**Product**
An indoor delivery robot: a cabinet on wheels with two closed compartments, powered doors and a touch screen. Dealers sell it from a catalogue to restaurants, hotels and offices, which have no technician. Open trays let food cool and parcels go missing.

**Targets**
- Carry 20 kg in each compartment, and take a box 340 x 340 x 270 mm in each.
- Drive at 1 m/s or more. Run 12 hours on a charge at an average of 60 W.
- Turn on the spot, doors shut, in a 700 mm aisle. At most 1550 mm high, so staff see over it.
- At most 80 kg, so two people can lift it into a van.
- Fully loaded: climb a 5 degree ramp, stand on it without power, and stop from full speed within 0.8 m without tipping.
- Keep driving on level floors with dips of 8 mm.
- Doors: open within 3 s. While moving, stay within 750 mm overall width and 100 mm ahead of the robot's front. Press with at most 20 N at the closing edge.
- Compartments stay locked when power fails; staff can still open them.
- A 0.3 litre drink spilt inside stays away from the electrics.
- The front of the cabinet's top bears a hand that leans on it with 100 N.
- See obstacles at shin height over 210 degrees, and the floor from 200 mm ahead.
- A latching emergency stop cuts all drives.

**Must fit**
- Our charging dock: two level contacts 40 mm long, 56 and 86 mm above the floor, 29.2 V, 7 A.
- Flame class UL 94 V-0 for mouldings that enclose the battery or main power circuits.

**Making and cost**
- 2,000 a year. Factory cost 3,000 dollars; tools are written off over three years.
- We are a sheet-metal and assembly shop. We have no welders and no paint line for plastics.

**Design reasoning**

## What the ramp and the aisle ask

I allow 69 kg for the robot, so 109 kg loaded. A 5 degree ramp pulls with 109 x 9.81 x sin 5° = 93 N. The aisle sets the plan: everything must turn inside a 700 mm circle, so the robot is 525 wide and about 557 long. The compartments have to be stacked, with the heavy battery low between the wheels.

| Choice | Taken | Rejected, and why |
|---|---|---|
| Drive axle | in the middle, castors at four corners | 160 mm further back, the front would swing 439 mm from the axle: an 880 mm circle |
| Drive wheels' mounting | sprung arms | fixed wheels hang free in an 8 mm dip, since the castors carry the body |
| Doors | two leaves a compartment, on four-bar linkages | a 245 mm leaf on a plain hinge near the front corner sweeps more than 100 mm past the robot's front |
| Frame | bolted plates, posts and sheet liners | a welded tube frame needs welders |

## Wheels that keep their grip

Each wheel is a 165 mm hub motor on a trailing arm. Its pivot is 72 mm ahead of the axle and 80 mm above the floor. A 5 mm square torsion bar inside the pivot tube gives 0.84 N m a degree. It lies across the robot ahead of the battery, where there is room.

- **Pressure:** 10 N m of preload over 72 mm gives 139 N. With about 35 N of the wheel's own weight, 175 N.
- **Travel:** 8 degrees each way, or 10 mm. At full bump the bar carries 10 + 8 x 0.84 = 16.7 N m, and 16,700 / (0.208 x 5³) = 642 MPa in shear. The alloy steel must be hardened to yield above 642 x √3 = 1112 MPa, and its fatigue life between 3 and 17 N m has yet to be worked out.
- **Climbing:** 93 N plus about 14 N of rolling drag needs 107 x 0.0825 / 2 = 4.4 N m a wheel. The motor is rated 5, and 12 at peak.
- **Standing:** a spring-applied 5 N m brake on each hub gives 2 x 5 / 0.0825 = 121 N. Two levers under the skirt free the brakes for pushing.
- **Stopping:** braking lifts the arms, so grip N = 175 - F x 80/72. With F = 0.7 N the wheels skid at 69 N each, 138 N together. Loaded, that is 1.3 m/s². Tipping over the front castors takes about 9.81 x 0.147 / 0.5 = 2.9 m/s², so the wheels skid first.

## Doors that stay close to the body

Each leaf hangs on a cranked arm at mid height and a thin link at one end. The arm swings 131 degrees while the leaf turns only about 51, so the leaf slides out and back beside the cabinet.

Accelerating a leaf of about 0.9 kg takes some 0.02 N m at the arm; the rest is friction and the sprung lock. The 24 mm gear motor gives 0.6 N m, and its current is limited. A friction coupling slips at 1 N m, below the 1.8 N m that the gears bear, so a hand can move a leaf without harm. The motor stands in line with the 8 mm shaft, which runs in two 688 bearings, and no belt loads it sideways.

A leaf is a 4 mm skin with a ribbed inner panel bonded on. The closed box, 17 mm deep, stiffens the corner furthest from the lock.

Near its free edge the skin has an upright finger grip, 80 mm long and 12 mm high, since a smooth leaf gives a hand no hold when the power fails. The grip points the way that the edge sets out, about 0.15 m of travel per radian of the arm, so a pull of 1 / 0.15 = 7 N slips the coupling.

A sprung twin bolt holds both leaves of a compartment without power. A cap in the lid's front pulls both locks' bolts back by cable.

## The cabinet is the frame

Two 3 mm aluminium liners, two extruded posts and two cross members stand on a 4 mm steel deck. Floor, shelf and ceiling are 2 mm steel plates, screwed to the liners. Six pairs of M8 posts carry the deck over the electronics tray and the 5 mm chassis plate.

Floor and shelf are sealed trays. The shelf's rim is 3 mm high: about 0.18 m² x 3 mm holds half a litre.

The lid rests on six posts, and has ribs 26 mm deep under its front.

## Seeing, charging, wiring

A lidar hangs in a 28 mm slot between skirt and waist; the collar behind it is cut back to leave 240 degrees. Two depth cameras look up and outward. A third looks down to 54 degrees, so it sees the floor from 238 / tan 54° = 173 mm ahead of itself, or 142 mm ahead of the bumper.

The doors' power and the stop button's lead run up the right wall, and the screen's and speakers' leads up the left, between liner and skin. Each wheel cable needs a loop at its arm, which isn't drawn. On each board, sockets of one type share one pin-out, so a wrong plug does no harm.

## Pieces and how they are made

Cost decides much here. A mould at an assumed 20,000 dollars, spread over 6,000 robots, adds about 3 dollars each, so covers are moulded in their final colour and need no paint. Press dies for large sheets would not pay back; these are cut by laser and bent. One rail mould serves floor and ceiling, and the four door drives are alike.

| Pieces | Material | Process and what it asks |
|---|---|---|
| Chassis plate, deck | steel S235 | laser, and one bend in the chassis plate; tapped holes |
| Liners | aluminium 5052-H32 | laser and bend; slots for covers that shrink |
| Floor, shelf, ceiling | steel DC01 | laser and bend; clinch nuts in the flanges |
| Spine posts, cross members | aluminium 6063-T6 | sawn extrusion with screw ports |
| Swing arms | aluminium A380 | die cast; draft and pockets, bored seat |
| Torsion bars | 42CrMo4 | sawn, hardened |
| Covers, leaves | PC-ABS, V0 round the battery | injection moulded; mostly 3 mm walls, draft |
| Door arms | aluminium 6063-T6 | sawn extrusion, milled |
| Bearing blocks, lugs | sintered steel | pressed in levels, then drilled |

Bought: hub motors, castors, battery, motor driver, computer, lidar, cameras, display, gear motors, couplings and locks.

## Building and service

Suspension and castors go onto the chassis plate first, then skirts, tray, waist and deck. Wheels and battery enter from below. Liners, door drives and plates follow, then covers, leaves, neck and head.

The belly plate opens the battery, the wheels and the six bolts of the cabinet. The waist's rear half opens the fuses. A side skin opens two door drives. All of it is screwed.

## Check against the brief

| Target | Verdict |
|---|---|
| 20 kg a compartment | to be tested; the shelf works at about 40 MPa |
| Box 340 x 340 x 270 | met: about 375 between the shut doors' brackets, about 380 deep at the box's width, 309 high |
| 1 m/s | met: 1.2, and 0.5 where it enters or descends a ramp |
| 12 h at 60 W | met when new: 25.6 x 30 / 60 = 12.8 h |
| 700 mm aisle | met: about 610 mm circle, set by the cabinet's front corners |
| Height, mass | met: 1375 of 1550 mm, 69 of 80 kg |
| Ramp, driving and standing | met: 5 against 4.4 N m; 121 against 93 N |
| Stop in 0.8 m | not shown yet: 0.65 m on a level floor, on the spring brakes alone, leaves 0.15 / 1.2 = 0.12 s for the contactor and brakes to act, which must be measured; if they are slower, the top speed must come down; down the ramp grip leaves only 138 - 93 = 45 N, and a stop from full speed would take over 1 m, so the controller holds the robot to 0.5 m/s where it enters or descends a ramp, by its map and a tilt sensor on the chassis board: 109 x 0.5² / (2 x (121 - 93)) = 0.49 m on the spring brakes |
| 8 mm dips | met: a wheel still presses with about 100 N |
| Doors in 3 s | met: 2 s, of which the swing takes 131 / 87 = 1.5 |
| Doors' room | met: about 650 of 750 wide, and 50 of 100 ahead in mid-stroke |
| 20 N at the edge | to be tested; estimate 5 to 11 N |
| Locked without power, opened by hand | locked: met; opening: to be tested; the cap frees the bolts, and the finger grip on each leaf takes the 7 N that slips the coupling |
| 0.3 litre spill | on a level floor, to be tested; on a ramp, open until the rims are higher |
| 100 N on the top's front | to be tested |
| 210 degrees; floor from 200 mm | met: 240; 142 mm |
| Emergency stop | met: it drops the contactor, and the brakes fall in; the locks' coils are fed from behind the contactor too, since on the computer's supply they would stay live |
| Dock, V-0 | dock: met, with contacts 40 mm long at 56 and 86 mm, and a 15 A fuse and 20 A diode for its 7 A; V-0: met by our own mouldings, to be confirmed for the bought battery case, fuse holders and contactor |
| 3,000 dollars | not costed, so a priced parts list is due before release; served by unpainted mouldings, laser-cut sheet, and shared rails and drives |

Weak spots I accept, except the first two and the last:
- With its brakes on, the empty robot tips backward at a push of less than 677 x 0.132 / 1.196 = 75 N at shoulder height, since the sprung wheels help to lift its front, if it last rolled in reverse and its castors point forward. A longer base would help, but takes more of the aisle. Anti-tip feet must go under the skirts, front and rear, inside the present plan; their clearance on ramps and the push they bear have to be worked out and tested.
- The battery has only 6% in hand, so an aged pack misses 12 hours. May it charge at the dock during the day? If not, a pack down to 80% calls for 720 / 25.6 / 0.8 = 35 Ah, and more room.
- The covers' screw heads stand 1.65 mm proud inside the compartments. Flush heads in slots would need a milling set-up for each liner.
- The shelf holds its half litre only on a level floor; beyond that it runs over at the front. On a 5 degree ramp a straight rim would keep back only 3² x 418 / (2 x tan 5°) = 21,500 mm³, or 0.02 litre; this curved one keeps back about half of that, and the rest runs toward the lower lock. To hold 0.3 litre there, the curved rims of shelf and floor must be about 13 mm high.

The model that follows doesn't have the feet or the higher rims yet, and I won't release it without them; the battery waits for the buyer's answer.

design.py (build123d, millimetres) builds the pieces and their assembly, and ends with product, the parts list, where each made piece names the folder of its shop programs. Its other words: bodies: what moves as one, the first standing still; joins: how the copies of a body hold; joints: a tree, each at 0 in the pose drawn; stops: copies that meet at the end of a range; loops: pins that close a linkage; rolls: how it runs on the floor; cables: drawn only; order: each copy with the way it comes from, and how far; show: about six seconds of the product at work; along: threaded on before the wire is fixed; carries: the load of its use; yearly: how many are made in a year; spec: the ratings, loads, sizes and flows of such a product; drives: what moves each axis; tools: tool points with their payload. Part 1 of 5:

FILE: design.py
"""Indoor delivery robot with two closed compartments and four powered door leaves."""
from collections import namedtuple
from functools import cache
from math import acos, atan2, cos, degrees, dist, radians, sin, sqrt, tan

from build123d import *


# Mouldings
WALL = 3
DRAFT = tan(radians(1))
SEAM = 0.5
BOND = 0.1  # glue line
PILOT_29, PILOT_35 = 2.4, 2.8  # for thread-forming screws 2.9 and 3.5
BOSS_MOAT = 0.7
INSERT, INSERT_DEPTH = (4, 4), WALL + 0.15  # heat-set insert M3: hole, length; its face under a cover
CLINCH = {3: (4.2, 6.3, 1.5), 4: (5.4, 7.9, 2), 10: (14, 20.6, 7.5)}  # self-clinching nuts: hole, body, height

# Plans: half width, radius of the sides (None: straight), then for front and rear: length, radius of the end, radius of the corners
BASE = (262.5, 520, (276, 430, 185), (274, 295, 170))
BUMPER = (256, 520, (279, 430, 185), (279, 430, 185))
CABINET = (247.5, None, (263, 520, 80), (263, 520, 80))
BODY = (251, None, (274, 300, 155), (274, 300, 155))
SHOULDER = (212, None, (253, 270, 135), (253, 270, 135))

# Base covers; rows are (height, inset from the plan)
SKIRT_Z, SLOT_Z, WAIST_Z = 30, 174, 202
FRONT_SKIRT_ROWS = [(SKIRT_Z, 8), (167, 19), (SLOT_Z, 25)]
REAR_SKIRT_ROWS = [(SKIRT_Z, 0), (177, 9), (189, 17)]
REAR_SKIRT_TOP, REAR_SKIRT_FLANGE = REAR_SKIRT_ROWS[-1][0], 48
REAR_SKIRT_EDGE = [(-99, -20), (-96, 52, 12), (-8, 164), (16, 187), (110, 240), (340, 240), (340, -20)]
REAR_SKIRT_EDGE_X = 255
FRONT_SKIRT_CUT = [(-106, 20), (-104, 56), (-16, 168), (-14, 190), (300, 190), (300, 20)]
FRONT_SKIRT_DECK = (232, -50)  # its top stops short of the wheels
BUMPER_ROWS = [(SKIRT_Z, 1), (34, 0), (56, 1), (69, 13)]
BUMPER_END = [(-300, 20), (-138, 20), (-138, 48, 6), (-172, 80), (-300, 80)]
FRONT_WINDOW = [(-34, 128, 9), (34, 128, 9), (53, 164, 4), (-53, 164, 4)]
FISHEYE_LENS, FISHEYE_FLARE = (14, 17), (24, 1.2)
SIDE_LIGHT = [(-30, 165), (-5, 146), (-39, 106), (-30, 96), (-61, 57), (-125, 57)]
REAR_LIGHT, REAR_LIGHT_ANGLE = [(118, 173, 3), (-88, 173, 3), (-70, 155, 6), (100, 155, 6)], 38
REAR_GROOVE, REAR_BORDER = ((150, 3), (15, 164)), (1.5, 2.5)  # in a rear light: the middle groove's size and place, and the insets of the groove round its edge
CONTACT, CONTACT_Z, CONTACT_PITCH, CONTACT_SCREW_X = (40, 8, 6.5), 71, 30, 12
CONTACT_SINK, CONTACT_PAD, CONTACT_BEVEL, CARRIER_DEPTH = 1.5, 0.8, 30, 5
TERMINAL_POST, TERMINAL_WAY, RING_LUG = 10, 7, (14, 0.8)  # the lead is screwed to a brass post in the contact, and clamps no plastic
NUB, NUB_Z, REAR_SLOT, REAR_SLOT_Z = (14, 3), 174, (14, 3), 120
COLLAR_INSET, COLLAR_STEP_Y = 26, 24
WEDGE = [(0, -184, 30), (300, -38), (300, 320), (-300, 320), (-300, -38)]  # leaves the lidar 240 degrees
WAIST_ROWS = [(WAIST_Z, 13), (282, 16), (289, 19)]
WAIST_LEAN = (WAIST_ROWS[1][1] - WAIST_ROWS[0][1]) / (WAIST_ROWS[1][0] - WAIST_Z)
WAIST_SEAM_Y, WAIST_LIP, WAIST_TONGUE_TOP = 135, 25, 278
LEDGE_FRONT = [(-270, 240), (-106, 240), (-74, 279, 14), (74, 279, 14), (106, 240), (270, 240), (270, 310), (-270, 310)]
LEDGE_SIDE = [(-290, 251), (-156, 254, 8), (-114, 310), (-290, 310)]
POD, POD_YAW, POD_PITCH, POD_WINDOW = (132, -222, 269), 33, 8, (76, 17)
POD_MOUTH = [(88, 257, 11), (196, 257, 12), (206, 281.5, 5), (80, 281.5, 5)]
POD_BEAD, LEDGE_STEPS, LEDGE_STEP_W = (3.2, 1.6), [(284, 17.7), (286.5, 18.7)], 150  # the bead's width and height; height and inset of each step between the pods
LEDGE_ROOM = [(245, 17.2), (272, 18.2), (276.5, 20.1), (290, 20.25)]
OVER_POD_X, OVER_POD_ROOM = (72, 213), [LEDGE_ROOM[2], (290, 19.95)]  # over a pod the wall's draft is the other way round
SLOT_MOUTH, SLOT_THROAT = (-266, 104, 214, 247), (-242, 92, 229, 246.4)  # y, width, bottom, top
FLOOR_CAMERA, FLOOR_CAMERA_PITCH = (-248, 238), 30  # it sees from 5 to 54 degrees down, and the floor from 140 mm ahead of the bumper
REAR_WINDOW, REAR_WINDOW_Z = (56, 22), 251

# Cabinet
DECK_Z, DECK_T = 289, 4
DECK_TOP = DECK_Z + DECK_T
MIDDLE_Z = 673.5  # the cabinet is the same above and below
TRIM_TOP, LID_Z, LID_TOP, LID_REAR = 322, 1025, 1057, 40
TRIM_ROWS = [(DECK_TOP, 18), (305, 1), (TRIM_TOP, 0)]
LID_ROWS = [(LID_Z, 0), (1049, 0.5), (LID_TOP, 8)]
EDGE_SCREW_Y, TRIM_SCREW_Z, LID_SCREW_Z, SIDE_POST = -96, 313, 1037, 30
LID_PROPS, LID_RIB_Z, LID_RIB_X, LID_RIB_Y = [(185, -128), (45, -190)], 1028, (22, 100, 160), (-182, -136)  # posts and deep ribs under the front of the lid
HATCH, HATCH_SEAT_Y, HATCH_LEDGE, HATCH_NOTCH = (36, 13), -261, 2, (5, 1.2)
RELEASE_Y, RELEASE_X, RELEASE_EYE_Y, CAP_LEG, CAP_LEG_X, CAP_BARB = -245, 8, -256, (1.4, 5), 13.6, 0.6  # the rib that stops the sheaths of the locks' release cables, and the cap's legs
DOOR_SEAM_Y = -140
SKIN_SCREW_Y, SKIN_SCREW_Z = -99, (362, 398, 513, 686, 720, 833, 947)
COVER_HOLE, COVER_SLOT = 3.4, (3.6, 5.2)  # in a liner, under the screws' heads: one round hole places a skin or a pillar, and upright slots take its shrinkage
LINER_X, LINER_T, LINER_REAR, LINER_TOP, JAMB_Y, JAMB_X = 209, 3, 174, 1020, -142, 242
PLATE_T, FLOOR_Z, SHELF_Z = 2, 352, 677
CEILING_Z = 2 * MIDDLE_Z - FLOOR_Z
SHIM_T, SHIM_W, FLANGE_Y, FLANGE_L, FLANGE_SCREW_Y = 0.8, 14, 19, 248, (-90, 0, 132)  # the plates slide in free; a shim, picked from 0.3 to 1.2 thick, then fills each side
PLATE_X = LINER_X - SHIM_T
RIM_INSET, RIM_WIDTH, RAIL_RIM, SHELF_RIM, SHELF_RIM_DROP = 8, 24, 5, 3, 11
RIM_TAB, RAIL_PAD, SHELF_PAD = [(48, -219, 6), (70, -240)], (14, 22, 0.5), (14, 12, 0.5)
RIM_SCREW_AT, RIM_END_SCREW, PLATE_TAB = [(50, -232), (150, -220)], (227, -153), 10  # they go into tabs of the plate
TAB_PLAY = (0.3, 0.7)  # beside the two middle tabs, which centre a rim, and beside the others
RAIL_SLOT_X, RAIL_SLOT_Z, RAIL_NOTCH = 200, 331, (10, 55)
INNER_WALL, INNER_WALL_TOP, INNER_WALL_T = [(92, 247), (155, 216), (LINER_X, 171)], (436, 462), 1.5
SEAL_BEAD, RIM_BEAD, KERB, LINER_SEAL, LINER_SEAL_Z, SEAL_SQUEEZE = (6.5, 4.5), 2, (10, 10), 8, 470, 3
SERVICE_PLATE, SERVICE_Z = (170, 68), 391
LAMP_Y, LAMP_Z, LAMP_SIZE, LAMP_WINDOW, LAMP_SCREW = -71, (528, 851), (20, 96), (17, 75), 56

# Rear surround; edges are (y, z) as seen from the side
SLOPE = 24
CREASE = (274, 1168)
SURROUND_EDGE = [(-8, DECK_TOP), (-32, 319), (-48, 392), (-31, 521), (42, LID_Z)]
TUB_ROWS = [(DECK_TOP, 10, -6), (306, 2.4, -6), (430, 1, 0), (525, 0, 0)]  # height, inset, shift along y
TUB_TOP = [(126, 477), (146, 477), (262, 440)]
PILLAR_REAR, ARCH_SEAM_Y = 146, 160
ARCH_FOOT = [(ARCH_SEAM_Y, 1033), (262, 1078), (300, 1078)]
FACET, FACET_NORMAL = (212, 41, LID_TOP), (0.5, -0.66, 0.56)
PANEL_EDGE = [(123, 478, 4), (260, 424, 60), (300, 424), (300, 1096), (262, 1096, 60), (163, 1041, 30), (123, 985, 30)]
PANEL_SCREW_Y, PANEL_SCREW_Z, PANEL_TOP_SCREW = 132, (494, 650, 806, 962), (61, 1088)
PANEL_T = 3.5  # so that the back panel fills from its lower edge
BUTTON_Z = 1134

# Shoulder, neck and head
SHOULDER_TOP, SHOULDER_FACE = 1196, (52, 1112)
NOSE, NOSE_LEAN = [(0, 10), (112, 10), (212, 43)], 0.2
SCOOP_SLOPE, SCOOP = 37, [(-240, 22), (-125, 0, 150), (125, 0, 150), (240, 22), (240, 150), (-240, 150)]
SHOULDER_LIGHT = [(128, 1059.5), (184, 1059.5), (188, 1080)]
GRILLE_FOOT, GRILLE_LEAN, GRILLE, GRILLE_T, GRILLE_HOLE, GRILLE_PITCH = (53, 1091), 22, (150, 42), 0.8, 3, 5
SPEAKER_POD, SPEAKER_X = (87, 1137), 38
NECK_FRONT, NECK_WIDEST, NECK_REAR, NECK_CAP = 84, 98, (46, 240), (44, 268)
NECK_STEP, NECK_TOP = (1256, 1279), 1312
NECK_RECESS, NECK_RECESS_X = [(152, 1205, 6), (214, 1205, 6), (214, 1248, 6), (168, 1248, 6)], 47
NECK_HOLE = (58, 5)  # in the recess's front wall: x, diameter
STOP_Z, STOP_DEPTH, STOP_TRAVEL = 1228, 34, 4
STOP_D, TOP_CAMERA_D, BARREL_FLAT = 16, 14, 1  # a flat keys each barrel in its hole
HEAD_AT, HEAD_LEAN = (0, 72, 1264), 20
HEAD, HEAD_R, BEZEL_DEPTH = (340, 238), 24, 18
SCREEN, GLASS_T, GLASS_INSET, TAPE_T = (309.4, 174), 2, 3.6, 0.5
FACE_CAMERA, LIGHT_SENSOR = (-67, 104), (-45, 104)
TOP_COVER, SIDE_COVER, SIDE_COVER_Y = (60, 11), (70, 7), -12
# The bezel, with the screen bonded in, hangs on hooks at the top and has two screws from below
HOOK_X, HOOK, NIB, HOOK_PLAY, BEZEL_SCREW_X, BEZEL_SCREW_Z, BEZEL_TAB, BEZEL_SWING = (90, 135), (1.6, 8, 6), (8, 2.7, 2.5), 0.25, 110, -12.5, (9, 4.4), 2.7
MICROPHONE_X, HEAD_SPACER = (40, 50, 60), (5.3, 7, 4, 14)  # the spacer: bore, outside, length, flange
# depth, half width, bottom, top, corner radius
HEAD_BACK_ROWS = [(BEZEL_DEPTH, 169.5, -118.5, 118.5, 23.5), (29, 166, -114, 118, 28), (41, 153, -103, 117, 36), (54, 129, -85, 114.5, 42), (65, 103, -66, 109, 42), (72, 80, -50, 98, 34)]
HEAD_DEPTH = HEAD_BACK_ROWS[-1][0]

# Door linkage, for a right-hand leaf when shut; heights run from the middle of the arm toward the link
ARM_PIVOT, LEAF_PIN, LINK_PIN, LINK_PIVOT = (226, -126), (198, -186), (24, -245), (145, -152)
ARM_SWING, ARM_RISE, ARM_H, ARM_HUB_H = 131, 161, 82, 26
ARM_KNEE, ARM_T, ARM_HUB_R, ARM_EYE_R = (18, -24), 4, 9, 6
ARM_WINDOW, ARM_WINDOW_H, ARM_WINDOW_AT, ARM_NOTCH = (16, 54), 37, 29, 13
ARM_TOOTH, OPEN_PAD, OPEN_PAD_Y = [(-9, 0), (0, 0), (0, 9), (-3.5, 15, 1), (-9, 15, 1)], (8, 24, 5), 12.5  # the stop of the open door
LEAF_SPAN, LEAF_CHORD, LIP_T, LIP_SPAN = (-159.5, 188.5), 26, 1.5, (-159.5, 185.5)
LEAF_WALL = 4
LEAF_GRIP, LEAF_GRIP_AT, LEAF_GRIP_SPAN = (2, 80), (-196, 0), (-12.5, 2)  # the finger grip near the free edge: thickness and length, place, and its reach from within the skin to its tip
LEAF_RIB, LEAF_RIB_PITCH, LEAF_RIB_U = (1.5, 2.6, 2), 28, (-184, -150, -120, -90, -62, -8, 14, 44)
# The ribbed inside of a leaf is a panel of its own, bonded all round: the two make a closed box, which keeps the corner far from the lock shut
LEAF_PANEL_U, LEAF_PANEL_H, LEAF_PANEL_T, LEAF_PANEL_RAMP, LEAF_PANEL_EDGE_W, LEAF_DEPTH = (-196, -13), 150, 2, 16, 19, 17
LEAF_RIDGE_U, LEAF_RIDGE_H, LEAF_RIDGE_LEAN = -19, 127, 0.75  # the upright beside the arm, as high as the pin's axis
BRACKET_U, BRACKET_W, BRACKET_SCREW_H = (-10, 14), -14, (-72, -52, 52, 72)
LUG_H, LUG_T, LINK_T, LINK_W, LINK_EYE_R = 181.5, 18, 3, 8, 6.5
EAR_GAP, LINK_GAP = 1.4, 1.2  # a bush's flange and its play
PIN_D, PIN_L, PIN_BUSH = 5, 5, (5, 7, 4, 11)  # shoulder screws; their bushes: bore, outside, length, flange
SHAFT_D, SHAFT_SPAN, SHAFT_FLAT, SHAFT_CHAMFER = 8, (-90, 107), 0.6, 0.5
BLOCK_H, BLOCK_T, BLOCK_W, BLOCK_RIBS, BLOCK_WEB, BLOCK_TAP = 83, 10, 28, (16, 53), 4, (34, 8.5)
BEARING, BLOCK_WAY = (15.99, 5), 13.5  # seat of a 688 bearing, 16 N7
MOTOR_H, MOTOR_D, MOTOR_L, MOTOR_SCREW_PITCH, MOTOR_PILOT, MOTOR_SHAFT = 132, 24, 68, 17, 7.2, (4, 18, 0.5)  # in line with the door's shaft; its own: diameter, length, flat
MOTOR_BRACKET_W, MOTOR_RISER = 26, 15
COUPLING_H, COUPLING, COUPLING_HUBS, COUPLING_HUB_L = 95, (23, 31), (16, 12), 8  # it slips at 1 N m, 6 to 13 N on a leaf's edge
CATCH, CATCH_Y, CATCH_SCREW, CATCH_THREAD, LUG_FLAT = (52, 36, 25), -237.7, (12, 29), 7, (19, 28)  # the flat of a shut lug lands on the lock between these x
TONGUE, TONGUE_T, TONGUE_EYE, TONGUE_PLAY = (13, 28, -222.5), 5, 7.2, 1  # from x, to x, tip; it enters the lock
BOLT_AT, BOLT_D, BOLT_THROW = (20, -230), 6, 6.5
BOLT_BEVEL, BOLT_BEVEL_TURN = 50, 38  # each pin's bevel faces the way its tongue comes in

# Chassis
CHASSIS_Z, CHASSIS_T, BELLY_Z, BELLY_T, TRAY_Z, TRAY_T = 96, 5, 33, 3, 203, 2
CHASSIS_TOP, TRAY_TOP = CHASSIS_Z + CHASSIS_T, TRAY_Z + TRAY_T
WHEEL_D, WHEEL_W, WHEEL_X = 165, 48, 205
BRAKE_D, BRAKE_SPAN, BRAKE_DISC, FREEWHEEL, FREEWHEEL_SWING = 70, (23.6, 42), (26, 29), (51, 12), 30  # outboard of the hub; its lever: reach, width
CASTOR_X, CASTOR_Y, CASTOR_D, CASTOR_TRAIL, CASTOR_STEM, CASTOR_ROOM = 110, (-171, 160), 75, 26, (10, 15), (76, 72)  # front, rear
CASTOR_HEXAGON = (19, 9)
# The four castors are fast on the chassis plate, and the body stands on them. Each drive wheel trails on a swing arm, which follows the floor 10 mm up and down; its bar and its weight press it on with 175 N.
# Braking draws the arm up and the body down, so that the wheels skid at 2 m/s2 (empty) with 45 N left on the rear castors; the robot would tip at 2.9 to 3.5 m/s2.
PIVOT, SWING, SWING_X, SWING_W, SWING_TOP = (-72, 80), (-8, 8), 163, 22, 48
BAR, BAR_SPAN, AXLE_FLATS, DROPOUT, THRUST_WASHER = 5, (1.5, 175), (14, 10), 26, (24, 2)
BAR_HOLE = (BAR + 0.1, BAR + 0.1)
TUBE_SEAT, TUBE_PRESS, TUBE_HEAD, TUBE_BORE, TUBE_SQUARE, TUBE_END = 17, 0.04, (20, 2), 10, 16, 71
TUBE_KNURL = (0.8, 10, 2)  # straight knurl on the seat, DIN 82 RAA: pitch, width, distance from the head
JOURNAL_PLAY, TUBE_BLOCK_X = 0.08, 76
EXTERNAL_CIRCLIP_T = 1  # ring thickness
EXTERNAL_CIRCLIP_LUG = 3.7  # height of the lugs, across the ring
EXTERNAL_CIRCLIP_B = 2.2  # ring's width opposite the gap
EXTERNAL_CIRCLIP_HOLE = 1.7  # plier holes
EXTERNAL_CIRCLIP_WIDE = 3.4  # width of a lug, along the ring
EXTERNAL_CIRCLIP_GROOVE = 15.2  # groove diameter
EXTERNAL_CIRCLIP_GAP = 3.3  # gap between the lugs, fitted
CIRCLIP_SLOT = 1.1  # DIN 471 16 x 1
PIVOT_BLOCK, PIVOT_SCREW_Y, PIVOT_BUSH = (48, 24, 7), 18, (16, 18, 12, 24)  # foot: width, length, height; bush: bore, outside, length, flange
PIVOT_SEAT, PIVOT_WAY, SLEEVE_FLANGE = 11.5, 16.6, (20, 2)
ANCHOR_X, ANCHOR_T, ANCHOR_REACH, ANCHOR_TIP, PRELOAD_SCREW_L = 1, 12, 19, 8, 25
BUMP_REACH, BUMP_PAD, WHEEL_ROOM_Y = 44, (20, 5), -100
POSTS, POST_AF, POST_TUBE, POST_SPIGOT = [(62, -130), (116, 55), (52, 200)], 17, (16, 3), (12.2, 4.5)
BELLY_POSTS = [(205, -114), (-205, -114), (205, 105), (-205, 105), (0, -205), (0, 165)]
BATTERY, BATTERY_Y, BATTERY_Z, BATTERY_SOCKET, BATTERY_SOCKET_Z = (180, 132, 148), 22, 40, (44, 16, 18), 62
FRONT_TOWERS, REAR_TOWERS = [(113, -93), (28, -152)], [(88, 222), (205, 125)]
FRONT_TOWER_HOLE, REAR_TOWER_HOLE = 4.5, 4.8  # for M4, ISO 273 medium and coarse
LIDAR_Y, FISHEYE, DOCK_CAMERA_Y = -207, (-240.5, 146), 236
SPINE, SPINE_Y, SPINE_TOP, SPINE_PORT, CROSS_Z = (20, 40), 86, 1060, 10, (312, 1050)
SPINE_X, SPINE_WALL = LINER_X + LINER_T + SPINE[0] / 2, 6
NECK_BRACKET, NECK_BRACKET_Y, NECK_FOOT = (72, 5), 136, (90, 1110, 1130)  # its foot: width, and the heights between which it narrows
CHASSIS_BOARD, DOOR_BOARD, LAMP_BOARD, BOARD_T, BOARD_INSET = (120, 90), (150, 80), (12, 100), 1.6, 5
CHASSIS_BOARD_AT, DOOR_BOARD_AT, STANDOFF_H = (140, -35), (0, 165), 8
CHASSIS_PLUGS = {"supply": (-50, -14), "driver bus": (-52, 6), "contactor coil": (-52, 22), "door board": (-38, 37), "stop button": (-20, 37), "power button": (-4, 37),
                 "dock sense": (10, 37), "light strips": (24, 37), "battery data": (38, 37), "computer": (-36, -37), "fan": (-20, -37)}
DOOR_PLUGS = {"trunk": (52, 32), "drive power": (34, 32), "upper catch": (-6, -33), "lower catch": (6, -33), "right strip": (68, 14), "left strip": (-68, 14),
              **{f"{level} {hand} {unit}": (s * u, v) for hand, s in (("right", 1), ("left", -1)) for unit, places in (("lamp", ((20, -33), (31, -33))), ("sensor", ((44, -33), (57, -33))), ("motor", ((68, -16), (68, -2))))
                 for level, (u, v) in zip(("upper", "lower"), places)}}
TERMINAL_PITCH, TERMINAL_H, LAMP_PADS = 5.08, 10, 42
DRIVER, DRIVER_AT, COMPUTER, COMPUTER_AT = (150, 97, 31), (0, 120), (130, 100, 36), (-135, -35)
FUSE_AT, DOOR_FUSE_AT, CONTACTOR_AT, DIODE_AT, FAN_AT = (100, 180), (150, 157), (20, 25), (150, 125), (-145, 125)  # the fuses stand behind the waist's rear half
TRAY_WAYS, WAY_D, RISER, RISER_Y, LINER_WAY, LINER_WAY_D, HEAD_WAY_D = [(165, 45), (0, -100), (0, 205)], 30, (16, 48), 24, (-26, 318), 12, 22
GROMMET_BARB = 1
EDGE_TRIM = (-44, 34)  # along a liner's top edge, where the cables cross it

SIDE, FRONT = Plane.YZ, Plane.XZ
UP, DOWN, HOME = (0, 0, 1), (0, 0, -1), Location()
FOOT = (Align.CENTER, Align.CENTER, Align.MIN)
HANG = (Align.CENTER, Align.CENTER, Align.MAX)


# ---------------------------------------------------------------- outlines and bodies

def oval(plan, inset=0):
    """A plan of tangent arcs."""
    half_width, side_r, front, rear = plan
    ends = []
    for s, (length, end_r, corner_r) in ((1, rear), (-1, front)):
        if side_r:
            x, y = meet((0, length - end_r), end_r - corner_r, (half_width - side_r, 0), side_r - corner_r, 1)
        else:
            x, y = half_width - corner_r, length - end_r + sqrt((end_r - corner_r) ** 2 - (half_width - corner_r) ** 2)
        first, last = atan2(y, x - half_width + side_r) if side_r else 0, atan2(y - length + end_r, x)
        corner = [Vector(x + cos(t) * (corner_r - inset), y + sin(t) * (corner_r - inset)) for t in (first, (first + last) / 2, last)]
        ends.append([p * s for p in (*corner, Vector(0, length - inset), *(Vector(-p.X, p.Y) for p in corner[::-1]))])
    edges = []
    for s, before, end in ((1, ends[1], ends[0]), (-1, ends[0], ends[1])):
        edges.append(Edge.make_three_point_arc(before[-1], (s * (half_width - inset), 0), end[0]) if side_r else Edge.make_line(before[-1], end[0]))
        edges += [Edge.make_three_point_arc(*end[k:k + 3]) for k in (0, 2, 4)]
    return Wire(edges)


def meet(a, ra, b, rb, hand):
    """The point ra from a and rb from b, right of the line from a to b (hand 1) or left of it (-1)."""
    span = dist(a, b)
    turn = atan2(b[1] - a[1], b[0] - a[0]) - hand * acos((ra ** 2 + span ** 2 - rb ** 2) / (2 * ra * span))
    return a[0] + ra * cos(turn), a[1] + ra * sin(turn)


def rounded(corners, inset=0):
    """A closed outline through corners (u, v) or (u, v, radius), moved inward by inset."""
    points = [Vector(c[0], c[1]) for c in corners]
    hand = 1 if sum(p.cross(q).Z for p, q in zip(points, points[1:] + points[:1])) > 0 else -1
    bends = []
    for k, p in enumerate(points):
        come, go = (p - points[k - 1]).normalized(), (points[(k + 1) % len(points)] - p).normalized()
        turn = atan2(come.cross(go).Z, come.dot(go))
        inward = Vector(-come.Y - go.Y, come.X + go.X).normalized() * hand
        p, convex = p + inward * (inset / cos(turn / 2)), 1 if turn * hand > 0 else -1
        r = max(corners[k][2] - inset * convex, 0.5) if len(corners[k]) > 2 else 0
        bends.append((p - come * r * abs(tan(turn / 2)), p + inward * (convex * r * (1 / cos(turn / 2) - 1)), p + go * r * abs(tan(turn / 2)), r))
    edges = []
    for (start, middle, end, r), following in zip(bends, bends[1:] + bends[:1]):
        edges += [Edge.make_three_point_arc(start, middle, end)] if r else []
        edges += [Edge.make_line(end, following[0])] if (end - following[0]).length > 1e-6 else []
    return Wire(edges)


def rectangle(u0, u1, v0, v1, r=0):
    return [(u, v, r) if r else (u, v) for u, v in ((u0, v0), (u1, v0), (u1, v1), (u0, v1))]


def centred(size, r=0, at=(0, 0)):
    return rectangle(at[0] - size[0] / 2, at[0] + size[0] / 2, at[1] - size[1] / 2, at[1] + size[1] / 2, r)


def oblong(size, at=(0, 0)):
    return centred(size, min(size) / 2, at)


def both(points):
    """Each point, and its twin on the left."""
    return [(s * p[0], *p[1:]) for p in points for s in (1, -1)]


def across(corners):
    """An outline from its right half."""
    return corners + [(-c[0], *c[1:]) for c in corners[::-1] if c[0]]


def section(outline, inset=0):
    return oval(outline, inset) if isinstance(outline, tuple) else rounded(outline, inset)


def body(outline, rows, plane=Plane.XY, depth=0):
    """A solid through rows (height over the plane, inset) of a plan or of corners; depth moves every wall inward."""
    return Solid.make_loft([plane.offset(h).location * section(outline, inset + depth) for h, inset in rows], ruled=True)


def prism(outline, start, end, plane=Plane.XY, inset=0):
    return Solid.extrude(plane.offset(start).location * Face(section(outline, inset)), plane.z_dir * (end - start))


def drafted(outline, root, tip, plane=Plane.XY, inset=0, draft=DRAFT):
    """A rib or boss that has its size at the tip and grows toward its root."""
    return body(outline, [(root, inset - abs(tip - root) * draft), (tip, inset)], plane)


def under(rows, depth, below=10):
    """Rows of the room in a cover that is shut above and open below."""
    (z0, i0), (z1, i1), (z2, i2) = rows[0], rows[-2], rows[-1]
    lean = (rows[1][1] - i0) / (rows[1][0] - z0)
    return [(z0 - below, i0 - below * lean + depth), *((z, i + depth) for z, i in rows[1:-2]), (z1 - depth * 0.4, i1 + depth), (z2 - depth, i2 + depth * 0.4)]


def beyond(point, normal, size=3000):
    """All that lies on the normal's side of a point."""
    return prism(centred((size, size)), 0, size / 2, Plane(point, z_dir=normal))


def flipped(shape):
    return shape.mirror(Plane.YZ)


def seat(point, way=UP, x_dir=None):
    """The place of a part whose z axis points that way."""
    return Plane(point, x_dir=x_dir, z_dir=way).location


def seats(points, z, way=UP):
    return [seat((x, y, z), way) for x, y in points]


def twins(places):
    """Each place, and its mirror image on the left, for parts that are symmetric about their own XZ plane."""
    turned = lambda v: (-v.X, v.Y, v.Z)
    return [q for at in places for p in [Plane(at)] for q in (at, seat(turned(p.origin), turned(p.z_dir), turned(p.x_dir)))]


def square(pitch_x, pitch_y, at=(0, 0)):
    return [(at[0] + a * pitch_x / 2, at[1] + b * pitch_y / 2) for b in (-1, 1) for a in (-1, 1)]


@cache
def plan_wall(plan, inset):
    return prism(plan, -1, 1, inset=inset)


def on_plan(plan, inset, z, x=None, y=None, end=1, lean=0):
    """The place on a plan's right side at y, or on its rear (end 1) or front (-1) at x, facing out of a wall that leans so much."""
    ray = Axis((0, y, 0), (1, 0, 0)) if x is None else Axis((x, 0, 0), (0, end, 0))
    point, normal = max(plan_wall(plan, inset).find_intersection_points(ray), key=lambda hit: hit[0].dot(ray.direction))
    return seat((point.X, point.Y, z), (normal.X, normal.Y, lean), (-normal.Y, normal.X, 0))


def inset_at(rows, z):
    (z0, i0), (z1, i1) = next(pair for pair in zip(rows, rows[1:]) if z <= pair[1][0])
    return i0 + (i1 - i0) * (z - z0) / (z1 - z0)


def on_rows(plan, rows, z, **where):
    return on_plan(plan, inset_at(rows, z), z, lean=inset_at(rows, z + 0.5) - inset_at(rows, z - 0.5), **where)


def rod(at, d, start, end, taper=0):
    """A round pin along a place's z axis; taper is its draft, by which it grows from start to end."""
    plane = Plane(at * Pos(0, 0, start) * Rot(0 if end > start else 180, 0, 0))
    length = abs(end - start)
    return Solid.make_cone(d / 2, d / 2 + length * taper, length, plane) if taper else Solid.make_cylinder(d / 2, length, plane)


def boss(at, d, height):
    """A screw boss whose tip lies at the place and whose root lies height below it."""
    return rod(at, d, 0, -height, DRAFT)


def pilot(at, d, depth):
    return rod(at, d, 0.5, -depth, -DRAFT / 2)


def ring(inner, outer, z0, z1):
    return rod(HOME, outer, z0, z1) - rod(HOME, inner, z0 - 1, z1 + 1)


def tower(x, y, top, hole):
    """A hollow column down to the chassis plate, and the well and hole for its screw."""
    at = Pos(x, y, CHASSIS_TOP)
    return rod(at, 14, 0, top - CHASSIS_TOP - 1, DRAFT / 1.6), [rod(at, 9.5, WALL, top - CHASSIS_TOP + 1, DRAFT / 1.6), rod(at, hole, -1, WALL + 1)]


def flange(at, out, width, reach, t, up=UP, angle=90):
    """A bend and the leg after it. at: the middle of the sheet's edge, on the face toward which it bends (up); out: along the sheet; the inner radius is t."""
    plane, a = Plane(at, x_dir=out, z_dir=Vector(out).cross(Vector(up))), radians(angle)
    arc = lambda r, turn: Vector(r * sin(turn), t - r * cos(turn))
    leg = Vector(cos(a), sin(a)) * reach
    corners = [arc(2 * t, a), arc(2 * t, a) + leg, arc(t, a) + leg, arc(t, a)]
    edges = [Edge.make_three_point_arc(*(arc(2 * t, k * a / 2) for k in (0, 1, 2))), *(Edge.make_line(p, q) for p, q in zip(corners, corners[1:])),
             Edge.make_three_point_arc(*(arc(t, k * a / 2) for k in (2, 1, 0))), Edge.make_line(arc(t, 0), arc(2 * t, 0))]
    return Solid.extrude(plane.offset(-width / 2).location * Face(Wire(edges)), plane.z_dir * width)


Bore = namedtuple("Bore", "at d depth tap sink blind")
PITCH = {2: 0.4, 3: 0.5, 4: 0.7, 5: 0.8, 6: 1, 8: 1.25, 10: 1.5}


def bores(places, d, depth, skip=0, tap=False, sink=0, blind=False):
    """Drilled holes whose mouths lie skip below the places."""
    return [Bore(at * Pos(0, 0, -skip), d, depth, tap, sink, blind) for at in places]


def cutters(holes):
    solids = []
    for hole in holes:
        core = hole.d - PITCH[hole.d] if hole.tap else hole.d
        floor = hole.depth + (3 * PITCH[hole.d] if hole.tap else 0)
        profile = [(0, 0.6), (hole.sink / 2 + 0.6, 0.6), (hole.d / 2, (hole.d - hole.sink) / 2)] if hole.sink else [(0, 0.6), (hole.d / 2, 0.6)]
        if hole.blind:
            profile += [(hole.d / 2, -hole.depth)] + [(core / 2, -hole.depth), (core / 2, -floor)] * hole.tap + [(0, -floor - 0.3 * core)]
        else:
            profile += [(hole.d / 2, -hole.depth - 0.6), (0, -hole.depth - 0.6)]
        solids.append(hole.at * Solid.revolve(Face(Wire.make_polygon([(r, 0, z) for r, z in profile])), 360, Axis.Z))
    return solids


def through(places, d, depth, skip=0):
    return cutters(bores(places, d, depth, skip))


def cut(*tools):
    add([solid for tool in tools for solid in (tool if isinstance(tool, list) else [tool])], mode=Mode.SUBTRACT)


def keep(tool):
    add(tool, mode=Mode.INTERSECT)


# ---------------------------------------------------------------- where things meet

def turned(point, centre, angle):
    v = (Vector(point) - Vector(centre)).rotate(Axis.Z, angle) + Vector(centre)
    return v.X, v.Y


def heading(a, b):
    return degrees(atan2(b[1] - a[1], b[0] - a[0]))


def spot(at):
    return at.position.X, at.position.Y


# The four-bar linkage of a leaf, open
LINK_L = dist(LINK_PIVOT, LINK_PIN)
LEAF_PIN_OPEN = turned(LEAF_PIN, ARM_PIVOT, ARM_SWING)
LINK_PIN_OPEN = meet(LINK_PIVOT, LINK_L, LEAF_PIN_OPEN, dist(LEAF_PIN, LINK_PIN), 1)
LEAF_TURN = (heading(LEAF_PIN_OPEN, LINK_PIN_OPEN) - heading(LEAF_PIN, LINK_PIN)) % 360
LEAF_FRAME = Pos(*LEAF_PIN, 0) * Rot(0, 0, LEAF_CHORD)
LEAF_OPEN = Pos(*LEAF_PIN_OPEN, 0) * Rot(0, 0, LEAF_CHORD + LEAF_TURN)
LUG_EYE = spot(LEAF_FRAME.inverse() * Pos(*LINK_PIN, 0))
LUG_FOOT_W, LUG_KEY_U, LUG_SCREW_U = LUG_EYE[1] - 7.5, LUG_EYE[0] + 4, LUG_EYE[0] + 11
LUG_SCREW_H = (5.7, -5.7)  # beside the tongue, where a driver reaches them
LUG_BOSSES = [seat((LUG_SCREW_U, LUG_FOOT_W, LUG_H - LUG_T / 2 + h), (0, 1, 0)) for h in LUG_SCREW_H]
LEAF_BOSSES = [seat((0, BRACKET_W, h), (0, 1, 0)) for h in BRACKET_SCREW_H]
ARM_EYE = (LEAF_PIN_OPEN[0] - ARM_PIVOT[0], LEAF_PIN_OPEN[1] - ARM_PIVOT[1])
FLAT_WAY = 215  # the way that a door shaft's flats face
DOORS = {"upper right": (1, 1), "upper left": (-1, 1), "lower right": (1, -1), "lower left": (-1, -1)}  # side, end


def at_doors(*places):
    """Places given for the upper right door, at each door in turn, for parts that are symmetric about their own XZ plane."""
    image = lambda v, side, end: Vector(side * v.X, v.Y, end * v.Z)
    return [seat(image(p.origin, *door) + Vector(0, 0, MIDDLE_Z + door[1] * ARM_RISE), image(p.z_dir, *door), image(p.x_dir, *door)) for door in DOORS.values() for p in map(Plane, places)]


def flat_at_doors(place):
    """The same, for parts that are symmetric about their own XY plane."""
    x, y, h = place.position
    return [Pos(0, 0, MIDDLE_Z + end * (ARM_RISE + h)) * Rot(0, 90 - 90 * side, 0) * Pos(0, 0, -h) * place for side, end in DOORS.values()]


def sunk_holes(places, depth=WALL):
    """For countersunk screws M3."""
    return bores(places, 3.4, depth, sink=6.8)


def insert_holes(places, skip=WALL, depth=INSERT[1] + 1):
    return bores(places, INSERT[0], depth, skip)


def clinch_holes(places, size, t, skip):
    return bores(places, CLINCH[size][0], t, skip)


# Base covers
CONTACT_FACE = on_rows(BASE, REAR_SKIRT_ROWS, CONTACT_Z, x=0) * Pos(0, 0, -CONTACT_SINK)
CONTACTS = [CONTACT_FACE * Pos(0, s * CONTACT_PITCH / 2, 0) for s in (1, -1)]
CONTACT_SCREWS = [at * seat((x, 0, -CARRIER_DEPTH), DOWN) for at in CONTACTS for x in (-CONTACT_SCREW_X, CONTACT_SCREW_X)]
CONTACT_SLANT = CONTACT[2] * tan(radians(CONTACT_BEVEL))
TERMINALS = [at * seat((0, 0, 0), DOWN, (s, 0, 0)) for at, s in zip(CONTACTS, (-1, 1))]
CONTACT_HOLES = bores(seats(both([(CONTACT_SCREW_X, 0)]) + [(0, 0)], 0, DOWN), 3, 3.8, tap=True, blind=True)
SIDE_STRIP = seat((240, -55, 82), (1, 0, 0), (0, 0.62, 0.78))
REAR_LIGHT_PLANE = FRONT.rotated((0, 0, 180 - REAR_LIGHT_ANGLE))
REAR_STRIP = REAR_LIGHT_PLANE.location * Pos(15, 164, 260)
COLLAR_SCREWS = twins([on_plan(BASE, COLLAR_INSET - 0.1, 198, y=y) for y in (46, 72)])
COLLAR_BOSSES = twins([Pos(*spot(on_plan(BASE, COLLAR_INSET + 10, 0, **where)), TRAY_Z) for where in (dict(y=-25), dict(x=140))] + [Pos(100, -123, TRAY_Z)])
COLLAR_HOLES = sunk_holes(COLLAR_SCREWS)
REAR_SKIRT_HOLES = insert_holes(COLLAR_SCREWS) + bores(CONTACT_SCREWS, 3.4, WALL, CARRIER_DEPTH - WALL) + bores(TERMINALS, TERMINAL_WAY, WALL, -WALL)

WAIST_SCREWS = twins([on_rows(BASE, WAIST_ROWS, z, y=123) for z in (212, 270)])
WAIST_BOSSES = twins([Pos(*spot(on_plan(BASE, WAIST_LIP + 5, 0, y=y)), DECK_Z) for y in (-85, -35, 118)])
WAIST_FRONT_HOLES, WAIST_REAR_HOLES = sunk_holes(WAIST_SCREWS), insert_holes(WAIST_SCREWS)
POD_WAY = (sin(radians(POD_YAW)), -cos(radians(POD_YAW)), tan(radians(POD_PITCH)))
POD_FACE = seat(POD, POD_WAY, (cos(radians(POD_YAW)), sin(radians(POD_YAW)), 0))
LEDGE_LUGS = seats(both([(52, -236)]), DECK_Z)
LEDGE_HOLES = insert_holes(LEDGE_LUGS, 0, 4.5)

# Cabinet
TRIM_FRONT_SCREWS = [on_rows(CABINET, TRIM_ROWS, TRIM_SCREW_Z, x=x, end=-1) for x in (0, 222, -222)]
TRIM_SIDE_SCREWS, LID_SIDE_SCREWS = (twins([seat((CABINET[0] - inset_at(rows, z) - 0.2, EDGE_SCREW_Y, z), (1, 0, 0))]) for rows, z in ((TRIM_ROWS, TRIM_SCREW_Z), (LID_ROWS, LID_SCREW_Z)))
SIDE_POST_END = LINER_X + LINER_T + SIDE_POST
LID_TOP_SCREWS = seats(both([(60, 28)]), LID_TOP)
LID_POSTS = [*map(spot, LID_TOP_SCREWS), *both(LID_PROPS)]
TRIM_HOLES, LID_HOLES = sunk_holes(TRIM_FRONT_SCREWS) + sunk_holes(TRIM_SIDE_SCREWS, 5), sunk_holes(LID_SIDE_SCREWS, 5)
SKIN_BOSSES = [(SKIN_SCREW_Y, z) for z in SKIN_SCREW_Z] + [(-21, 833), (-48, 510)]
PILLAR_BOSSES = [(48, 930), (48, 580), (117, 884), (117, 600)]
COVER_DATUMS = [SKIN_BOSSES[3], PILLAR_BOSSES[0]]  # the middle of a skin, the top of a pillar
RIM_SCREWS = both([*RIM_SCREW_AT, RIM_END_SCREW])
# The rims' screw holes are drilled in a jig, as the plates' are, so that the mouldings' shrinkage doesn't move them
RAIL_HOLES = insert_holes(TRIM_FRONT_SCREWS, depth=5.7) + sunk_holes(seats(RIM_SCREWS, FLOOR_Z + RAIL_RIM), RAIL_RIM)
SHELF_RIM_HOLES = sunk_holes(seats(RIM_SCREWS, SHELF_Z + SHELF_RIM), SHELF_RIM)
CATCH_SCREWS = both([(CATCH_SCREW[0], CATCH_Y + CATCH_SCREW[1])])
RAIL_PIVOTS = seats(both([LINK_PIVOT]), MIDDLE_Z - ARM_RISE - LUG_H, DOWN)

# Rear surround
TUB_PINS = seats(both([(40, 241), (170, 181)]), DECK_TOP)
PANEL_SCREWS = twins([on_plan(BODY, -WALL - BOND, z, y=PANEL_SCREW_Y) for z in PANEL_SCREW_Z] + [on_plan(BODY, -WALL - BOND, PANEL_TOP_SCREW[1], x=PANEL_TOP_SCREW[0])])
PANEL_HOLES = bores(PANEL_SCREWS, 3.8, PANEL_T, WALL - PANEL_T)
ARCH_SCREWS = twins([on_plan(BODY, 0, z, y=169) for z in (1060, 1102)])
POWER_BUTTON = seat((0, BODY[3][0] - 1, BUTTON_Z), (0, 1, 0))
SHOULDER_PLANE = Pos(0, *SHOULDER_FACE) * Rot(SLOPE, 0, 0)
SHOULDER_SCREWS = twins([SHOULDER_PLANE * Pos(x, (y - SHOULDER_FACE[0]) / cos(radians(SLOPE)), 0) for x, y in ((191, 112), (100, 210))])
SHOULDER_SCREW_DROP = 11
SPRUE_HOLE, SHOULDER_SPRUE_Y, PILLAR_SPRUE = 7, 224, (135, 730)  # the sprues are drilled out, under the neck and under the back panel's edge
SHOULDER_SPRUE = Pos(0, SHOULDER_SPRUE_Y, SHOULDER_FACE[1] + (SHOULDER_SPRUE_Y - SHOULDER_FACE[0]) * tan(radians(SLOPE)))
PILLAR_SPRUE_AT = seat(on_plan(BODY, 0, PILLAR_SPRUE[1], y=PILLAR_SPRUE[0]).position, (1, 0, 0))
SHOULDER_HOLES = sunk_holes(SHOULDER_SCREWS) + bores([SHOULDER_SPRUE], SPRUE_HOLE, 14, -8)
PILLAR_HOLES = insert_holes(PANEL_SCREWS[:8:2] + ARCH_SCREWS[::2]) + insert_holes(SHOULDER_SCREWS[:1], SHOULDER_SCREW_DROP, 4.5) + bores([PILLAR_SPRUE_AT], SPRUE_HOLE, 16, -10)
ARCH_HOLES = insert_holes(PANEL_SCREWS[8:]) + sunk_holes(ARCH_SCREWS) + insert_holes(SHOULDER_SCREWS[2:], SHOULDER_SCREW_DROP, 4.5) + bores([POWER_BUTTON], 16.5, WALL)

# Neck and head; the head's frame has z toward the viewer and y up the screen
HEAD_PLACE = Pos(*HEAD_AT) * Rot(90 - HEAD_LEAN, 0, 0)
GRILLE_PLACE = Pos(0, *GRILLE_FOOT) * Rot(90 - GRILLE_LEAN, 0, 0) * Pos(0, 25, BOND)
BEZEL_SCREWS = [seat((s * BEZEL_SCREW_X, 0.1 - HEAD[1] / 2, BEZEL_SCREW_Z), (0, -1, 0)) for s in (1, -1)]
HOOKS, NIB_Y, NIB_Z = [s * x for x in HOOK_X for s in (1, -1)], HEAD[1] / 2 - WALL - NIB[2], NIB[1] - BEZEL_DEPTH
HEAD_BACK_HOLES = insert_holes(BEZEL_SCREWS)
HEAD_BOLTS = seats(square(44, 44, (0, 30)), WALL - HEAD_DEPTH)
HEAD_CABLE_WAY = Pos(0, 30, WALL - HEAD_DEPTH)
NECK_SCREWS = twins([seat((NECK_RECESS_X, y, 1214), (1, 0, 0)) for y in (170, 198)])
RECESS_FOOT, RECESS_HEAD = (Vector(NECK_HOLE[0], *corner[:2]) for corner in NECK_RECESS[::3])
NECK_HOLES = bores([seat((RECESS_FOOT + RECESS_HEAD) / 2, (RECESS_HEAD - RECESS_FOOT).cross(Vector(1, 0, 0)))], NECK_HOLE[1], WALL + 3, -2)
STOP_BUTTON = seat((0, NECK_REAR[1], STOP_Z), (0, 1, 0), UP)
TOP_CAMERA = seat((0, 240, NECK_TOP), UP, (0, 1, 0))
BEZEL_HOLES = bores([seat((s * x, HEAD[1] / 2, -12), (0, 1, 0)) for x in MICROPHONE_X for s in (1, -1)], 1.5, WALL) + sunk_holes(BEZEL_SCREWS)  # for the microphones and the screws
BRACKET_BOLTS = seats(square(44, 2 * SPINE_PORT, (0, SPINE_Y)), SPINE_TOP + NECK_BRACKET[1])
SPEAKERS = [GRILLE_PLACE * Pos(x, 0, -WALL * cos(radians(GRILLE_LEAN)) - 2 * BOND) for x in (SPEAKER_X, -SPEAKER_X)]
NOSE_WAY = Vector(NOSE[2][1] - NOSE[1][1], NOSE[1][0] - NOSE[2][0], 0).normalized() + Vector(0, 0, NOSE_LEAN)
SHOULDER_STRIPS = twins([seat(Vector(*NOSE[1], LID_TOP) + Vector(54, 54 * 0.33, 0), NOSE_WAY, (1, 0.33, 0)) * Pos(0, 8, -WALL - BOND / 2)])

# Suspension and wheels
AXLE = (-PIVOT[0], WHEEL_D / 2 - PIVOT[1])  # from the pivot
ALONG_X = (1, 0, 0)
WHEELS = twins([seat((WHEEL_X, 0, WHEEL_D / 2), ALONG_X, UP)])
SWING_ARMS = [Pos(s * SWING_X, *PIVOT) for s in (1, -1)]
PIVOT_BUSHES = twins([seat((x, *PIVOT), (way, 0, 0), DOWN) for x, way in ((ANCHOR_X + ANCHOR_T + SLEEVE_FLANGE[1] + 1.2, -1), (SWING_X - SWING_W / 2 - 1.1, 1), (TUBE_BLOCK_X, -1))])
PIVOT_TUBES = twins([seat((SWING_X - SWING_W / 2, *PIVOT), ALONG_X, UP)])
TUBE_TIP, TUBE_GROOVE = (x - SWING_X + SWING_W / 2 for x in (TUBE_END, TUBE_BLOCK_X - 2.2))
PIVOT_SCREWS = [at * seat((PIVOT[1] - CHASSIS_Z + PIVOT_BLOCK[2], s * PIVOT_SCREW_Y, -PIVOT_BLOCK[1] / 2), ALONG_X) for at in PIVOT_BUSHES for s in (1, -1)]
ANCHORS = [Pos(s * (ANCHOR_X + ANCHOR_T / 2), *PIVOT) for s in (1, -1)]
BUMP_PADS = [at for z, way in ((CHASSIS_TOP, DOWN), (CHASSIS_Z, UP)) for at in seats(both([(SWING_X, PIVOT[0] - BUMP_REACH)]), z, way)]
CASTORS = seats([(s * CASTOR_X, y) for y in CASTOR_Y for s in (-1, 1)], CHASSIS_Z)
SWING_ARM_HOLES = bores([seat((s * SWING_W / 2, 0, 0), (s, 0, 0)) for s in (1, -1)], TUBE_SEAT, SWING_W, sink=TUBE_SEAT + 1)
ANCHOR_HOLES = bores([seat((0, 0, -11), DOWN)], 4, 8.5, tap=True)
PRELOAD_SCREWS = [at * Pos(0, ANCHOR_REACH, ANCHOR_TIP + PRELOAD_SCREW_L) for at in ANCHORS]
PRELOAD_NUTS = seats(map(spot, PRELOAD_SCREWS), CHASSIS_TOP)
PIVOT_BLOCK_HOLES = bores([PIVOT_BUSHES[0].inverse() * at for at in PIVOT_SCREWS[:2]], 5.5, PIVOT_BLOCK[2])

# Chassis, tray and deck
BATTERY_TRAY_SCREWS = seats(square(228, 112, (0, BATTERY_Y)), CHASSIS_Z - PLATE_T, DOWN)
POST_BOLTS = seats(both(POSTS), CHASSIS_Z, DOWN)
STRAP_SCREWS = seats(both([(BATTERY[0] / 2 + 16, BATTERY_Y)]), CHASSIS_TOP + PLATE_T)
BELLY_SCREWS, BELLY_POST_SCREWS = seats(BELLY_POSTS, BELLY_Z, DOWN), seats(BELLY_POSTS, CHASSIS_TOP)
FRONT_TOWER_SCREWS, REAR_TOWER_SCREWS = (seats(both(points), CHASSIS_TOP + WALL) for points in (FRONT_TOWERS, REAR_TOWERS))
FISHEYE_AT, DOCK_CAMERA_AT = seat((0, *FISHEYE), (0, -1, 0), ALONG_X), seat((0, DOCK_CAMERA_Y, REAR_WINDOW_Z), (0, 1, 0), ALONG_X)
FISHEYE_SCREWS, DOCK_CAMERA_SCREWS = ([at * seat((x, 0, -t), DOWN) for x in (-10, 10)] for at, t in ((FISHEYE_AT, CHASSIS_T), (DOCK_CAMERA_AT, TRAY_T)))
COLLAR_TOP_SCREWS = [at * Pos(0, 0, TRAY_T) for at in COLLAR_BOSSES]
UNIT_FOOT, FAN_H = 3, 15
UNIT_HOLES = {"lidar": square(66, 28), "driver": square(DRIVER[0] - 10, 60), "computer": square(COMPUTER[0] - 10, 70), "block": both([(24, 0)])}
UNITS = [("lidar", (0, LIDAR_Y)), ("driver", DRIVER_AT), ("computer", COMPUTER_AT), *(("block", at) for at in (FUSE_AT, CONTACTOR_AT, DIODE_AT, DOOR_FUSE_AT))]
UNIT_SCREWS = [Pos(x + u, y + v, TRAY_TOP + UNIT_FOOT) for kind, (x, y) in UNITS for u, v in UNIT_HOLES[kind]]
FAN_SCREWS = seats(square(50, 50, FAN_AT), TRAY_TOP + FAN_H)
board_holes = lambda size, at=(0, 0): square(size[0] - 2 * BOARD_INSET, size[1] - 2 * BOARD_INSET, at)
STANDOFFS = seats(board_holes(CHASSIS_BOARD, CHASSIS_BOARD_AT), TRAY_Z) + seats(board_holes(DOOR_BOARD, DOOR_BOARD_AT), CEILING_Z)
DEPTH_CAMERA = (80, 20, 20)
DEPTH_CAMERAS = twins([POD_FACE * Pos(0, 0, -3)]) + [Pos(0, *FLOOR_CAMERA) * Rot(90 + FLOOR_CAMERA_PITCH, 0, 0)]
DEPTH_CAMERA_SCREWS = [at * seat((x, 0, -DEPTH_CAMERA[2] - PLATE_T), DOWN) for at in DEPTH_CAMERAS for x in (-25, 25)]
CAMERA_BRACKETS = [Pos(*spot(at * Pos(0, 0, -DEPTH_CAMERA[2])), DECK_Z) * Rot(0, 0, yaw) for at, yaw in zip(DEPTH_CAMERAS, (POD_YAW, -POD_YAW, 0))]
CAMERA_BRACKET_SCREWS = [at * seat((x, 20, -PLATE_T), DOWN) for at in CAMERA_BRACKETS for x in (-20, 20)]
DECK_SCREWS, LEDGE_SCREWS = ([at * Pos(0, 0, DECK_T) for at in places] for places in (WAIST_BOSSES, LEDGE_LUGS))
LINER_FOOT_SCREWS = seats(both([(LINER_X - 14, y) for y in (-95, 10, 120)]), DECK_TOP + LINER_T)
SPINE_FOOT_SCREWS = seats(both([(SPINE_X, SPINE_Y + s * SPINE_PORT) for s in (-1, 1)]), DECK_Z, DOWN)
CROSS_SCREWS = twins([seat((SPINE_X + SPINE[0] / 2, SPINE_Y + s * SPINE_PORT, z), ALONG_X) for z in CROSS_Z for s in (-1, 1)])
CHASSIS_HOLES = (bores(BATTERY_TRAY_SCREWS + STRAP_SCREWS, 4, CHASSIS_T, PLATE_T, True) + bores(PIVOT_SCREWS, 5, CHASSIS_T, PIVOT_BLOCK[2], True)
                 + bores(FRONT_TOWER_SCREWS + REAR_TOWER_SCREWS, 4, CHASSIS_T, WALL, True) + bores(PRELOAD_NUTS, 5, CHASSIS_T, tap=True)
                 + bores(FISHEYE_SCREWS, 3.4, CHASSIS_T) + bores(BELLY_POST_SCREWS, 5.5, CHASSIS_T) + clinch_holes(CASTORS, CASTOR_STEM[0], CHASSIS_T, -CHASSIS_T))
TRAY_HOLES = clinch_holes(UNIT_SCREWS, 3, TRAY_T, UNIT_FOOT) + clinch_holes(FAN_SCREWS, 4, TRAY_T, FAN_H) + bores([at * Pos(0, 0, TRAY_T) for at in STANDOFFS[:4]], 4.2, TRAY_T)
DECK_HOLES = (bores(DECK_SCREWS, 3.8, DECK_T, sink=7) + sunk_holes(LEDGE_SCREWS, DECK_T) + bores(LINER_FOOT_SCREWS, 4, DECK_T, LINER_T, True) + bores(TUB_PINS, 4, DECK_T, tap=True)
              + bores(CAMERA_BRACKET_SCREWS, 4, DECK_T, PLATE_T, True))

# Liners, shelves and spine
inside = lambda points, x=LINER_X: twins([seat((x, y, z), (-1, 0, 0)) for y, z in points])
ARM_Z = (MIDDLE_Z + ARM_RISE, MIDDLE_Z - ARM_RISE)
LINER_SCREWS = inside([(SPINE_Y, z) for z in (362, 460, 690, 784, 884)])
BLOCK_SCREWS = inside([(ARM_PIVOT[1] + rib, z + s * (BLOCK_H + BLOCK_T / 2)) for z in ARM_Z for s in (1, -1) for rib in BLOCK_RIBS])
SKIN_SCREWS, PILLAR_SCREWS = inside(SKIN_BOSSES), inside(PILLAR_BOSSES)
SIDE_POST_SCREWS = inside([(EDGE_SCREW_Y, z) for z in (TRIM_SCREW_Z, LID_SCREW_Z)])
LAMPS = [seat((s * (LINER_X + LINER_T), LAMP_Y, z), (-s, 0, 0), (0, -s, 0)) for z in LAMP_Z for s in (1, -1)]
LAMP_SCREWS = inside([(LAMP_Y, z + s * LAMP_SCREW) for z in LAMP_Z for s in (1, -1)])
OVERHEAD = Pos(0, 0, 2 * MIDDLE_Z) * Rot(0, 180, 0)  # takes the floor and its rail to the ceiling
PLATES = [HOME, Pos(0, 0, SHELF_Z - FLOOR_Z), OVERHEAD]
FLANGE_SCREWS = twins([seat((LINER_X + LINER_T, y, FLOOR_Z - 14), ALONG_X) for y in FLANGE_SCREW_Y])
SHELF_SCREWS = [plate * at for plate in PLATES for at in FLANGE_SCREWS]
PLATE_SHIMS = [plate * seat((x, 0, FLANGE_SCREWS[0].position.Z), ALONG_X, (0, 1, 0)) for plate in PLATES for x in (PLATE_X, -LINER_X)]
INNER_WALL_SCREWS = inside([(156, z) for z in (375, 440)], LINER_X - INNER_WALL_T)
SERVICE_SCREWS = [seat((x, INNER_WALL[0][1] - 2 * INNER_WALL_T, z), (0, -1, 0)) for x, z in square(SERVICE_PLATE[0] - 16, SERVICE_PLATE[1] - 16, (0, SERVICE_Z))]
CATCH_AT = Pos(0, CATCH_Y + CATCH[1] / 2, FLOOR_Z - PLATE_T - WALL)
CATCH_SLOT = MIDDLE_Z - ARM_RISE - LUG_H + (LUG_T - TONGUE_T) / 2 - TONGUE_PLAY - CATCH_AT.position.Z  # the floor of the slot that the tongues enter
LID_POST = LID_TOP - 5 - CEILING_Z - PLATE_T
right = lambda places: [at for at in places if at.position.X > 0]
LINER_HOLES = (bores(right(LINER_SCREWS), 4.5, LINER_T, sink=9) + sunk_holes(right(BLOCK_SCREWS + SIDE_POST_SCREWS), LINER_T)
               + bores(right(LAMP_SCREWS), 3.8, LINER_T, sink=7) + bores(right(INNER_WALL_SCREWS), 3, LINER_T, INNER_WALL_T, True))
SHELF_HOLES = clinch_holes(FLANGE_SCREWS, 4, PLATE_T, LINER_T + SHIM_T) + bores(seats(RIM_SCREWS, FLOOR_Z), 3, PLATE_T, tap=True)
FLOOR_HOLES = SHELF_HOLES + sunk_holes(seats(CATCH_SCREWS, FLOOR_Z), PLATE_T)
CEILING_HOLES = FLOOR_HOLES + bores([OVERHEAD.inverse() * at * Pos(0, 0, PLATE_T) for at in STANDOFFS[4:]], 4.2, PLATE_T)
INNER_WALL_HOLES = clinch_holes(SERVICE_SCREWS, 3, INNER_WALL_T, INNER_WALL_T)
SPINES = [Pos(0, SPINE_Y, 0) * Rot(0, 0, turn) * Pos(SPINE_X, 0, 0) for turn in (0, 180)]
SPINE_HOLES = [hole._replace(at=SPINES[0].inverse() * hole.at) for hole in bores(right(LINER_SCREWS), 4, SPINE_WALL, LINER_T, True) + bores(right(CROSS_SCREWS), 5.5, SPINE[0]) + bores(right(SPINE_FOOT_SCREWS), 5, 12, DECK_T, True)]
CROSS_MEMBERS = [seat((0, SPINE_Y, z), ALONG_X, UP) for z in CROSS_Z]
CROSS_HOLES = (bores([seat((0, y, s * LINER_X), (0, 0, s)) for s in (1, -1) for y in (SPINE_PORT, -SPINE_PORT)], 5, 18, tap=True)
               + bores([CROSS_MEMBERS[1].inverse() * at for at in BRACKET_BOLTS], 5, 9, NECK_BRACKET[1], True))
NECK_BRACKET_HOLES = bores([HEAD_PLACE * at for at in HEAD_BOLTS], 5, NECK_BRACKET[1], WALL, True) + bores(NECK_SCREWS, 4, NECK_BRACKET[1], NECK_RECESS_X - NECK_BRACKET[0] / 2 - NECK_BRACKET[1], True)

# Door drives, in the frame of the upper right one
SHAFT = Pos(*ARM_PIVOT, 0) * Rot(0, 0, FLAT_WAY)
MOTOR = seat((*ARM_PIVOT, MOTOR_H), DOWN, (0, 1, 0))
BLOCKS = [seat((*ARM_PIVOT, s * BLOCK_H), (0, 0, s), (0, 1, 0)) for s in (1, -1)]
MOTOR_SCREWS, BLOCK_TAPS = [(0, s * MOTOR_SCREW_PITCH / 2) for s in (1, -1)], [(BLOCK_TAP[0], s * BLOCK_TAP[1]) for s in (1, -1)]
ARM_SET_H = [s * (ARM_H - ARM_HUB_H / 2) for s in (1, -1)]
COUPLING_SET_Z = (COUPLING_HUB_L / 2, COUPLING[1] - COUPLING_HUB_L / 2)
